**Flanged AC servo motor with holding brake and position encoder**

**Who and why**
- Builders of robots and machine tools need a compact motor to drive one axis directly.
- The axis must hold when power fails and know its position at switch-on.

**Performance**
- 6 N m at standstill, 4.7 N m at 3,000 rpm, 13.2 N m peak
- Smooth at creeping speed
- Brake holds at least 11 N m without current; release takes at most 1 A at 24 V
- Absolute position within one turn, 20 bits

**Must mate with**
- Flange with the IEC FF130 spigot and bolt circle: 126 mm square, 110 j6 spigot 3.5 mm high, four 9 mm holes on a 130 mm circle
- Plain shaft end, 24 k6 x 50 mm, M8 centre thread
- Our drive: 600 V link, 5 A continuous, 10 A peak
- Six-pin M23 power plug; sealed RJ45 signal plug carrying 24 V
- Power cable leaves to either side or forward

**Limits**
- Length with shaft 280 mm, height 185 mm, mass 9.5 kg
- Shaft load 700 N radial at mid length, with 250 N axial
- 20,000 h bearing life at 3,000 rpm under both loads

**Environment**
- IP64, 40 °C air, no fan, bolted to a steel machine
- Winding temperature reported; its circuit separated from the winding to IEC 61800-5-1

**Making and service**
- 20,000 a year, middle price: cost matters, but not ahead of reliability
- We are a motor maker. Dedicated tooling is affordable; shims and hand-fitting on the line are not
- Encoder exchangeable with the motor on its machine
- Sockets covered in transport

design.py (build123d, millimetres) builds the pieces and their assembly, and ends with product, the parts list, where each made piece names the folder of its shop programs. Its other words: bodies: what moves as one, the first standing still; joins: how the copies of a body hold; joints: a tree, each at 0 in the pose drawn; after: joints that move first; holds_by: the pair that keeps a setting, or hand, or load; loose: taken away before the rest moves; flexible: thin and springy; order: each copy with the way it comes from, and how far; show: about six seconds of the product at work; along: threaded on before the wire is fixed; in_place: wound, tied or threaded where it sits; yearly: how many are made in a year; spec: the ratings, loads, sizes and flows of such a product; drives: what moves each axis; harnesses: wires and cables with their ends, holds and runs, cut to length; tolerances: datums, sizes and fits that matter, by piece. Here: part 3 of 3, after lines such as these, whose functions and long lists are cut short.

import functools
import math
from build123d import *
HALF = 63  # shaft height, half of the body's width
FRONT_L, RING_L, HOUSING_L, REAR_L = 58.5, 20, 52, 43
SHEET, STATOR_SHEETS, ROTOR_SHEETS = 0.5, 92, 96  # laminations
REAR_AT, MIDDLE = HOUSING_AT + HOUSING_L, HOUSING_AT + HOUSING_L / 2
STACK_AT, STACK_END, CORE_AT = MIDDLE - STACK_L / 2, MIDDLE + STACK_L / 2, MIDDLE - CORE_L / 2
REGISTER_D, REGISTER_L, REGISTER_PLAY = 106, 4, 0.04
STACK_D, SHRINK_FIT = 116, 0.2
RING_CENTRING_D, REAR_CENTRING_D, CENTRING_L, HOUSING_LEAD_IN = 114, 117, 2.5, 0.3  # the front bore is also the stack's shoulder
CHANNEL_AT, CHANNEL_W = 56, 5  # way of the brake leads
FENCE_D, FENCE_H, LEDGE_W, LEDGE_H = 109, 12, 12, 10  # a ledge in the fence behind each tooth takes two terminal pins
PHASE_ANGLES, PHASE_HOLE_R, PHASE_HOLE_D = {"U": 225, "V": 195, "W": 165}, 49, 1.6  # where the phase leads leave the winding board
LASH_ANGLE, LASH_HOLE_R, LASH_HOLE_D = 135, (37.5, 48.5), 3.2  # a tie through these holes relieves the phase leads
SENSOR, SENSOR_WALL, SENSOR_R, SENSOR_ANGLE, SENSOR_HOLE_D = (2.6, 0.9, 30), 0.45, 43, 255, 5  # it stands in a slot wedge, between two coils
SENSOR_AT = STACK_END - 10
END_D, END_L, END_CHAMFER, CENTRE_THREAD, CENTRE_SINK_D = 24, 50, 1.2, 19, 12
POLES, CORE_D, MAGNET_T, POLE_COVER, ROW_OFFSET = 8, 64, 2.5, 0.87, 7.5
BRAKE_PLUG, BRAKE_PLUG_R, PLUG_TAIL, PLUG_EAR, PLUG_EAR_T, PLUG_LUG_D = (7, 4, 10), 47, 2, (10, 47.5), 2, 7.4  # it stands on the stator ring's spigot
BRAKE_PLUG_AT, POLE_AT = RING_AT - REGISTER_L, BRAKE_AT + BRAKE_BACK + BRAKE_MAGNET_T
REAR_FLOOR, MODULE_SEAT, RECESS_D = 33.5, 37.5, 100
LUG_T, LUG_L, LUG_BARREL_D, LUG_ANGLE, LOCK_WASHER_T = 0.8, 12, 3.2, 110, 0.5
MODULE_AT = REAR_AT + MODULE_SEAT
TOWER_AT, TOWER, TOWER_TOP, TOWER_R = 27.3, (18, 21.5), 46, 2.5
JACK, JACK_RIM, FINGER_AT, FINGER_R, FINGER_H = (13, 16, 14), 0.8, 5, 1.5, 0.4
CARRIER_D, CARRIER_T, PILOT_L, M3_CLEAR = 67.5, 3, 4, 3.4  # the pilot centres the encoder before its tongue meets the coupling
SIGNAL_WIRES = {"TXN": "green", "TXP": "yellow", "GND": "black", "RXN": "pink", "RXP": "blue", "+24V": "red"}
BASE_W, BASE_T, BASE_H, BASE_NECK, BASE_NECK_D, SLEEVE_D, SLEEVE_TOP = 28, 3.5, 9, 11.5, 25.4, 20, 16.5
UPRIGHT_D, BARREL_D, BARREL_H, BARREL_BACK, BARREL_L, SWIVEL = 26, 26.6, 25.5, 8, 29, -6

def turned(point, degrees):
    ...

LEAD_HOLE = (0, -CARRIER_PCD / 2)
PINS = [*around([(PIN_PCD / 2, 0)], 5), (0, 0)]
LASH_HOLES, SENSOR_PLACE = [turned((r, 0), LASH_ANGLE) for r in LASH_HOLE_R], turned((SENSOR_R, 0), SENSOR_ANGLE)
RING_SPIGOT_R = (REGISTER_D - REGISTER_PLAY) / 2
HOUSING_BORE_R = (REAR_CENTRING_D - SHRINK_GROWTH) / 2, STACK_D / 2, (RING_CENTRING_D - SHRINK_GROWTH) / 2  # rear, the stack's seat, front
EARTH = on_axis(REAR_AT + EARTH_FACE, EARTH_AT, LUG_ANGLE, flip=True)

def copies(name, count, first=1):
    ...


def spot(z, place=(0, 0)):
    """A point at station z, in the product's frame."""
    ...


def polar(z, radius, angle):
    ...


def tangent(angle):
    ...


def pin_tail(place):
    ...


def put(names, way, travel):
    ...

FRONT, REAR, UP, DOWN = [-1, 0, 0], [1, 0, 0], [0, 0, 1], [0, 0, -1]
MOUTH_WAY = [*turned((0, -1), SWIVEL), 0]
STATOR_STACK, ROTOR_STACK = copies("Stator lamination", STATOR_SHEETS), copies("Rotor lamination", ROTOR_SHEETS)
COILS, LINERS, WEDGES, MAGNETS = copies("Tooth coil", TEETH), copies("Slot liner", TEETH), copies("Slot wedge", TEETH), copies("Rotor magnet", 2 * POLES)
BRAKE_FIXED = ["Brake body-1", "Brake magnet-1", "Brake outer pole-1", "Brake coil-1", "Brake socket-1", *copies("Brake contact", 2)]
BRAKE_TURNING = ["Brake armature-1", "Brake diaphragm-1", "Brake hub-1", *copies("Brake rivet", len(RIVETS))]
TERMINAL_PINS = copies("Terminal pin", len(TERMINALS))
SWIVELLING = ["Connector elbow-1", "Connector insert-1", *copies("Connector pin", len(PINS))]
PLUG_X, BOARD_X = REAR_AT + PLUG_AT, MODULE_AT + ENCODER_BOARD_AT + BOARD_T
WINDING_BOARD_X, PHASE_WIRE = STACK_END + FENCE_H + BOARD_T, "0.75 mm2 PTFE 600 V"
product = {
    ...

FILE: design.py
    # Supply, all from the drive, which also holds the overcurrent protection and the stop circuit: without its current the brake closes.
    #   Winding: inverter, 3 x 400 V from a 600 V link, 4.2 A at standstill, 10 A peak; M23 pins 1, 2, 6, harness Power, winding board.
    #   Brake: brake output, 24 V 0.8 A; M23 pins 4, 5, harness Power. Earth: M23 centre pin, harness Power, its own screw in the rear shield.
    #   Encoder: 24 V 0.25 A at most; RJ45 contacts A, B, 100BASE-TX on 1, 2 and 3, 6, harness Signal; the board makes 3.3 V 0.6 A of it. The screen ends on the housing.
    #   Pt1000: 3.3 V 1.5 mA from the encoder board, whose controller reads it; harness Sensor. Its sleeve and its sleeved leads part it safely from the winding.
    "harnesses": [
        # Each lead comes in with its own part, and is drawn up through the connector's seat as the stator is put on. Its loop gives 55 more,
        # to load the insert outside the elbow's mouth, and is laid back before the rotor goes in. The pins are crimped, not soldered
        {"name": "Power", "after": "Connector base-1",
         "ends": {"plug": {"on": "Connector insert-1", "by": "solder", "at": pin_tail((0, 0)), "out": [-v for v in MOUTH_WAY], "fitted_in_place": True,
                           "pins": {name: pin_tail(p) for name, p in zip(("1", "2", "4", "5", "6", "PE"), PINS)}},
                  **{phase: {"board": "Winding board-1", "ref": f"J{k}", "out": REAR, "after": "Winding board-1"} for k, phase in enumerate(PHASE_ANGLES, 1)},
                  "brake": {"on": "Brake plug-1", "by": "lead", "at": spot(BRAKE_PLUG_AT + PLUG_TAIL, (0, BRAKE_PLUG_R)), "out": REAR, "row": [0, 1, 0]},
                  "earth": {"on": "Earth screw-1", "drawn": "Earth lug-1", "by": "ring M4", "at": list((EARTH * Pos(LUG_L, 0, LUG_BARREL_D / 2)).position),
                            "out": tangent(LUG_ANGLE + 90), "row": FRONT, "after": "Earth screw-1", "fitted_in_place": True}},
         "holds": {"channel": {"by": "glue", "on": "Coil insulator-2", "at": spot(STACK_END + 6, (0, CHANNEL_AT)), "along": REAR, "after": "Brake plug-1"},  # drawn taut first
                   "phases": {"tie": "Winding board-1", "at": polar(WINDING_BOARD_X + 2, 43, LASH_ANGLE), "along": tangent(LASH_ANGLE), "after": "Winding board-1"},  # of ETFE, for 170 C
                   "riser": {"at": spot(PLUG_X, (0, 52)), "along": UP}},
         "runs": [{"via": ["brake", 81, spot(STACK_AT - FENCE_H, (0, CHANNEL_AT)), spot(STACK_AT, (0, CHANNEL_AT)), "channel"], "cover": "white sleeve"},
                  {"via": ["channel", 90, polar(PLUG_X - 1.5, 50, 72), polar(PLUG_X - 1, 44, 55), polar(PLUG_X - 1, 35, 62), polar(PLUG_X - 1, 38, 86), "riser"], "cover": "white sleeve"},
                  ["U", 80, polar(PLUG_X - 2, 45, 210), polar(PLUG_X - 4, 41, 175), "phases"],
                  ["V", 55, polar(PLUG_X - 2, 45, 180), "phases"],
                  ["W", 30, "phases"],
                  ["phases", 125, polar(PLUG_X - 5, 34, 95), polar(PLUG_X - 5, 33, 50), polar(PLUG_X - 5, 42, 30), polar(PLUG_X - 5, 50, 48), polar(PLUG_X - 4, 45, 75), "riser"],
                  ["earth", 130, polar(PLUG_X + 1, 35, 50), polar(PLUG_X + 2.5, 32, 90), polar(PLUG_X + 1.5, 34, 125), polar(PLUG_X + 1, 44, 140), polar(PLUG_X + 1, 49, 122), polar(PLUG_X + 2, 45, 102), "riser"],
                  {"via": ["riser", 50, spot(PLUG_X, (0, HALF + SLEEVE_TOP)), "plug"], "cover": "white sleeve"}],
         "wires": [["U", "plug.1", "U.1", f"{PHASE_WIRE} brown", 4.2], ["V", "plug.2", "V.1", f"{PHASE_WIRE} black", 4.2], ["W", "plug.6", "W.1", f"{PHASE_WIRE} grey", 4.2],
                   ["PE", "plug.PE", "earth.1", f"{PHASE_WIRE} green-yellow"],
                   ["BRAKE+", "plug.4", "brake.1", "AWG22 PTFE 600 V red", 0.8], ["BRAKE-", "plug.5", "brake.2", "AWG22 PTFE 600 V blue", 0.8]]},
        # These leads go through the rear wall as the stator is put on, and get their grommet and plug later
        {"name": "Sensor", "after": "Lead grommet-1",
         "ends": {"pt1000": {"on": "Temperature sensor-1", "by": "lead", "at": spot(SENSOR_AT + SENSOR[2], SENSOR_PLACE), "out": REAR, "row": [0, 1, 0]},
                  "board": {"board": "Encoder board-1", "ref": "J2", "fitted_in_place": True}},
         "holds": {"seal": {"by": "Lead grommet-1", "at": spot(MODULE_AT + CARRIER_T / 2, LEAD_HOLE), "along": REAR}},
         "runs": [{"via": ["pt1000", 32, spot(REAR_AT + REAR_FLOOR - 1, LEAD_HOLE), "seal"], "cover": "white sleeve"},
                  ["seal", 60, polar(BOARD_X - 11, 28, 295), polar(BOARD_X - 4, 29, 335), "board"]],
         "wires": [["PT1000", "pt1000.1", "board.1", "AWG26 PTFE 600 V white"], ["GND", "pt1000.2", "board.2", "AWG26 PTFE 600 V brown"]]},
        {"name": "Signal", "after": "Encoder O-ring-1",
         "ends": {"board": {"board": "Encoder board-1", "ref": "J1"},
                  "socket": {"on": "Signal socket-1", "by": "lead", "at": spot(BOARD_X + 5.5, (0, TOWER_TOP - JACK[2])), "out": DOWN, "row": [0, 1, 0]}},
         "runs": [{"via": ["board", 95, polar(BOARD_X + 3, 28, 245), polar(BOARD_X + 5.5, 26, 200), polar(BOARD_X + 5.5, 19, 140), "socket"], "cover": "twisted"}],  # in three pairs
         "wires": [[net, f"board.{k}", f"socket.{contact}", f"AWG26 PTFE {colour}", 0.25 if contact in "AB" else 0.03]
                   for k, ((net, colour), contact) in enumerate(zip(SIGNAL_WIRES.items(), "21B63A"), 1)]},
    ],
    "order": [
        {"group": "stator", "steps": [
            {"put": STATOR_STACK[:1]}, *[put(sheet, REAR, 5) for sheet in STATOR_STACK[1:]],
            put(LINERS, REAR, 55), put("Coil insulator-1", FRONT, 15), put("Coil insulator-2", REAR, 15), put(TERMINAL_PINS, REAR, 15),
            {"put": COILS, "in_place": "wound"}, put(WEDGES, REAR, 68), put(["Temperature sensor-1", "Sensor sleeve-1"], REAR, 30), put("Winding board-1", REAR, 15),
            put("Stator housing-1", FRONT, 65), put("Stator ring-1", FRONT, 30), put("Brake plug-1", FRONT, 15), put(copies("Brake plug screw", 2), FRONT, 25)]},
        {"group": "rotor core", "steps": [
            {"put": ROTOR_STACK[:1]}, *[put(sheet, REAR, 5) for sheet in ROTOR_STACK[1:]],
            put(copies("Core pin", 2), REAR, 50), put(MAGNETS[:POLES], FRONT, 30), put(MAGNETS[POLES:], REAR, 30)]},
        {"group": "flange", "steps": [
            {"put": ["Front shield-1"]}, put(["Front bearing inner-1", "Front bearing outer-1"], REAR, 60), put(BRAKE_FIXED, REAR, 45),
            put(copies("Sealing washer", 4, 9), FRONT, 25), put(copies("Brake screw", 4), FRONT, 40)]},
        {"group": "drive end", "steps": [
            {"put": ["Shaft-1"]}, put("Rotor end plate-1", REAR, 100), put("@rotor core", REAR, 95), put("Rotor end plate-2", REAR, 50),
            {"put": ["Bandage-1"], "in_place": "wound"}, put("Bandage ring-1", FRONT, 130), put("Bandage ring-2", REAR, 45),
            put(["Rear bearing inner-1", "Rear bearing outer-1"], REAR, 30), put("Brake key-1", UP, 30), put(BRAKE_TURNING, FRONT, 118),
            put("@flange", FRONT, 115), put("Bearing circlip-1", FRONT, 60)]},  # pressed on by the bearing's inner ring, through the nose
        {"group": "encoder", "steps": [
            {"put": ["Encoder carrier-1"]}, put(["Encoder bearing inner-2", "Encoder bearing outer-2"], FRONT, 30), put("Encoder spindle-1", REAR, 30),
            put("Encoder spacer-1", FRONT, 25), put("Preload spring-1", FRONT, 25), put(["Encoder bearing inner-1", "Encoder bearing outer-1"], FRONT, 20),
            put("Code disc-1", REAR, 10), put("Encoder board-1", REAR, 10), put(copies("Board screw", 3), REAR, 15)]},
        {"group": "housing", "steps": [{"put": ["Encoder housing-1"]}, put("Signal socket-1", UP, 20)]},
        {"put": ["Rear shield-1"]}, put("Earth lug-1", FRONT, 35), put("Earth lock washer-1", FRONT, 35), put("Earth screw-1", FRONT, 40), put("Wave washer-1", FRONT, 45),
        put("@stator", FRONT, 30), put(copies("Tie screw", 4), FRONT, 95),
        put("Connector O-ring-1", UP, 10), put("Connector base-1", UP, 20), put(copies("Connector screw", 4), UP, 30), put(SWIVELLING, UP, 20),
        put("@drive end", FRONT, 141), put(copies("Sealing washer", 8), FRONT, 20), put(copies("Shield screw", 8), FRONT, 80),
        put("Coupling-1", REAR, 15), put("@encoder", REAR, 20), put(copies("Carrier screw", 3), REAR, 40), put("Lead grommet-1", REAR, 40),
        put("Encoder O-ring-1", REAR, 40), put("@housing", REAR, 45), put(copies("Housing screw", 4), REAR, 55),
        put("Signal cap-1", UP, 25), put("Power cap-1", MOUTH_WAY, 20),
    ],
    "tolerances": {name: {"features": [{"at": [*turned((r, 0), 45), z], "size": size} for r, z in rounds]} for name, size, rounds in [  # the shrink fit, and the registers between the bearings
        ("Stator lamination", [-0.055, 0.055], [((STACK_D + SHRINK_FIT) / 2, SHEET / 2)]),
        ("Stator housing", "JS7", zip(HOUSING_BORE_R, (HOUSING_L - CENTRING_L / 2, HOUSING_L / 2, CENTRING_L / 2))),
        ("Front shield", "JS7", [(REGISTER_D / 2, FRONT_L - REGISTER_L / 2)]),
        ("Stator ring", "js7", [(RING_SPIGOT_R, -REGISTER_L / 2), ((RING_CENTRING_D - REGISTER_PLAY) / 2, RING_L + CENTRING_L / 2)]),
        ("Rear shield", "js7", [((REAR_CENTRING_D - REGISTER_PLAY) / 2, -CENTRING_L / 2)])]},
    "show": [
        {"move": {"power cap": 30, "signal cap": 30}, "seconds": 0.7},
        {"move": {"swivel": -90 - SWIVEL}, "seconds": 1},
        {"move": {"rotor": 90}, "seconds": 0.6},
        {"move": {"rotor": -90}, "seconds": 0.8},
        {"move": {"rotor": 1440}, "seconds": 3, "steady": True},
    ],
    "spec": {"size": [259, 126, 165], "grams": 8900, "volts": 400, "watts": 1500, "ip": 64, "mates": [["Front shield-1", "PCD 130"], ["Shaft-1", "M8"]],
             "loads": [{"joint": "rotor", "newton_metres": 13.2}, {"on": "Shaft-1", "newtons": 700, "way": DOWN, "at": spot(-END_L / 2)}]},
}
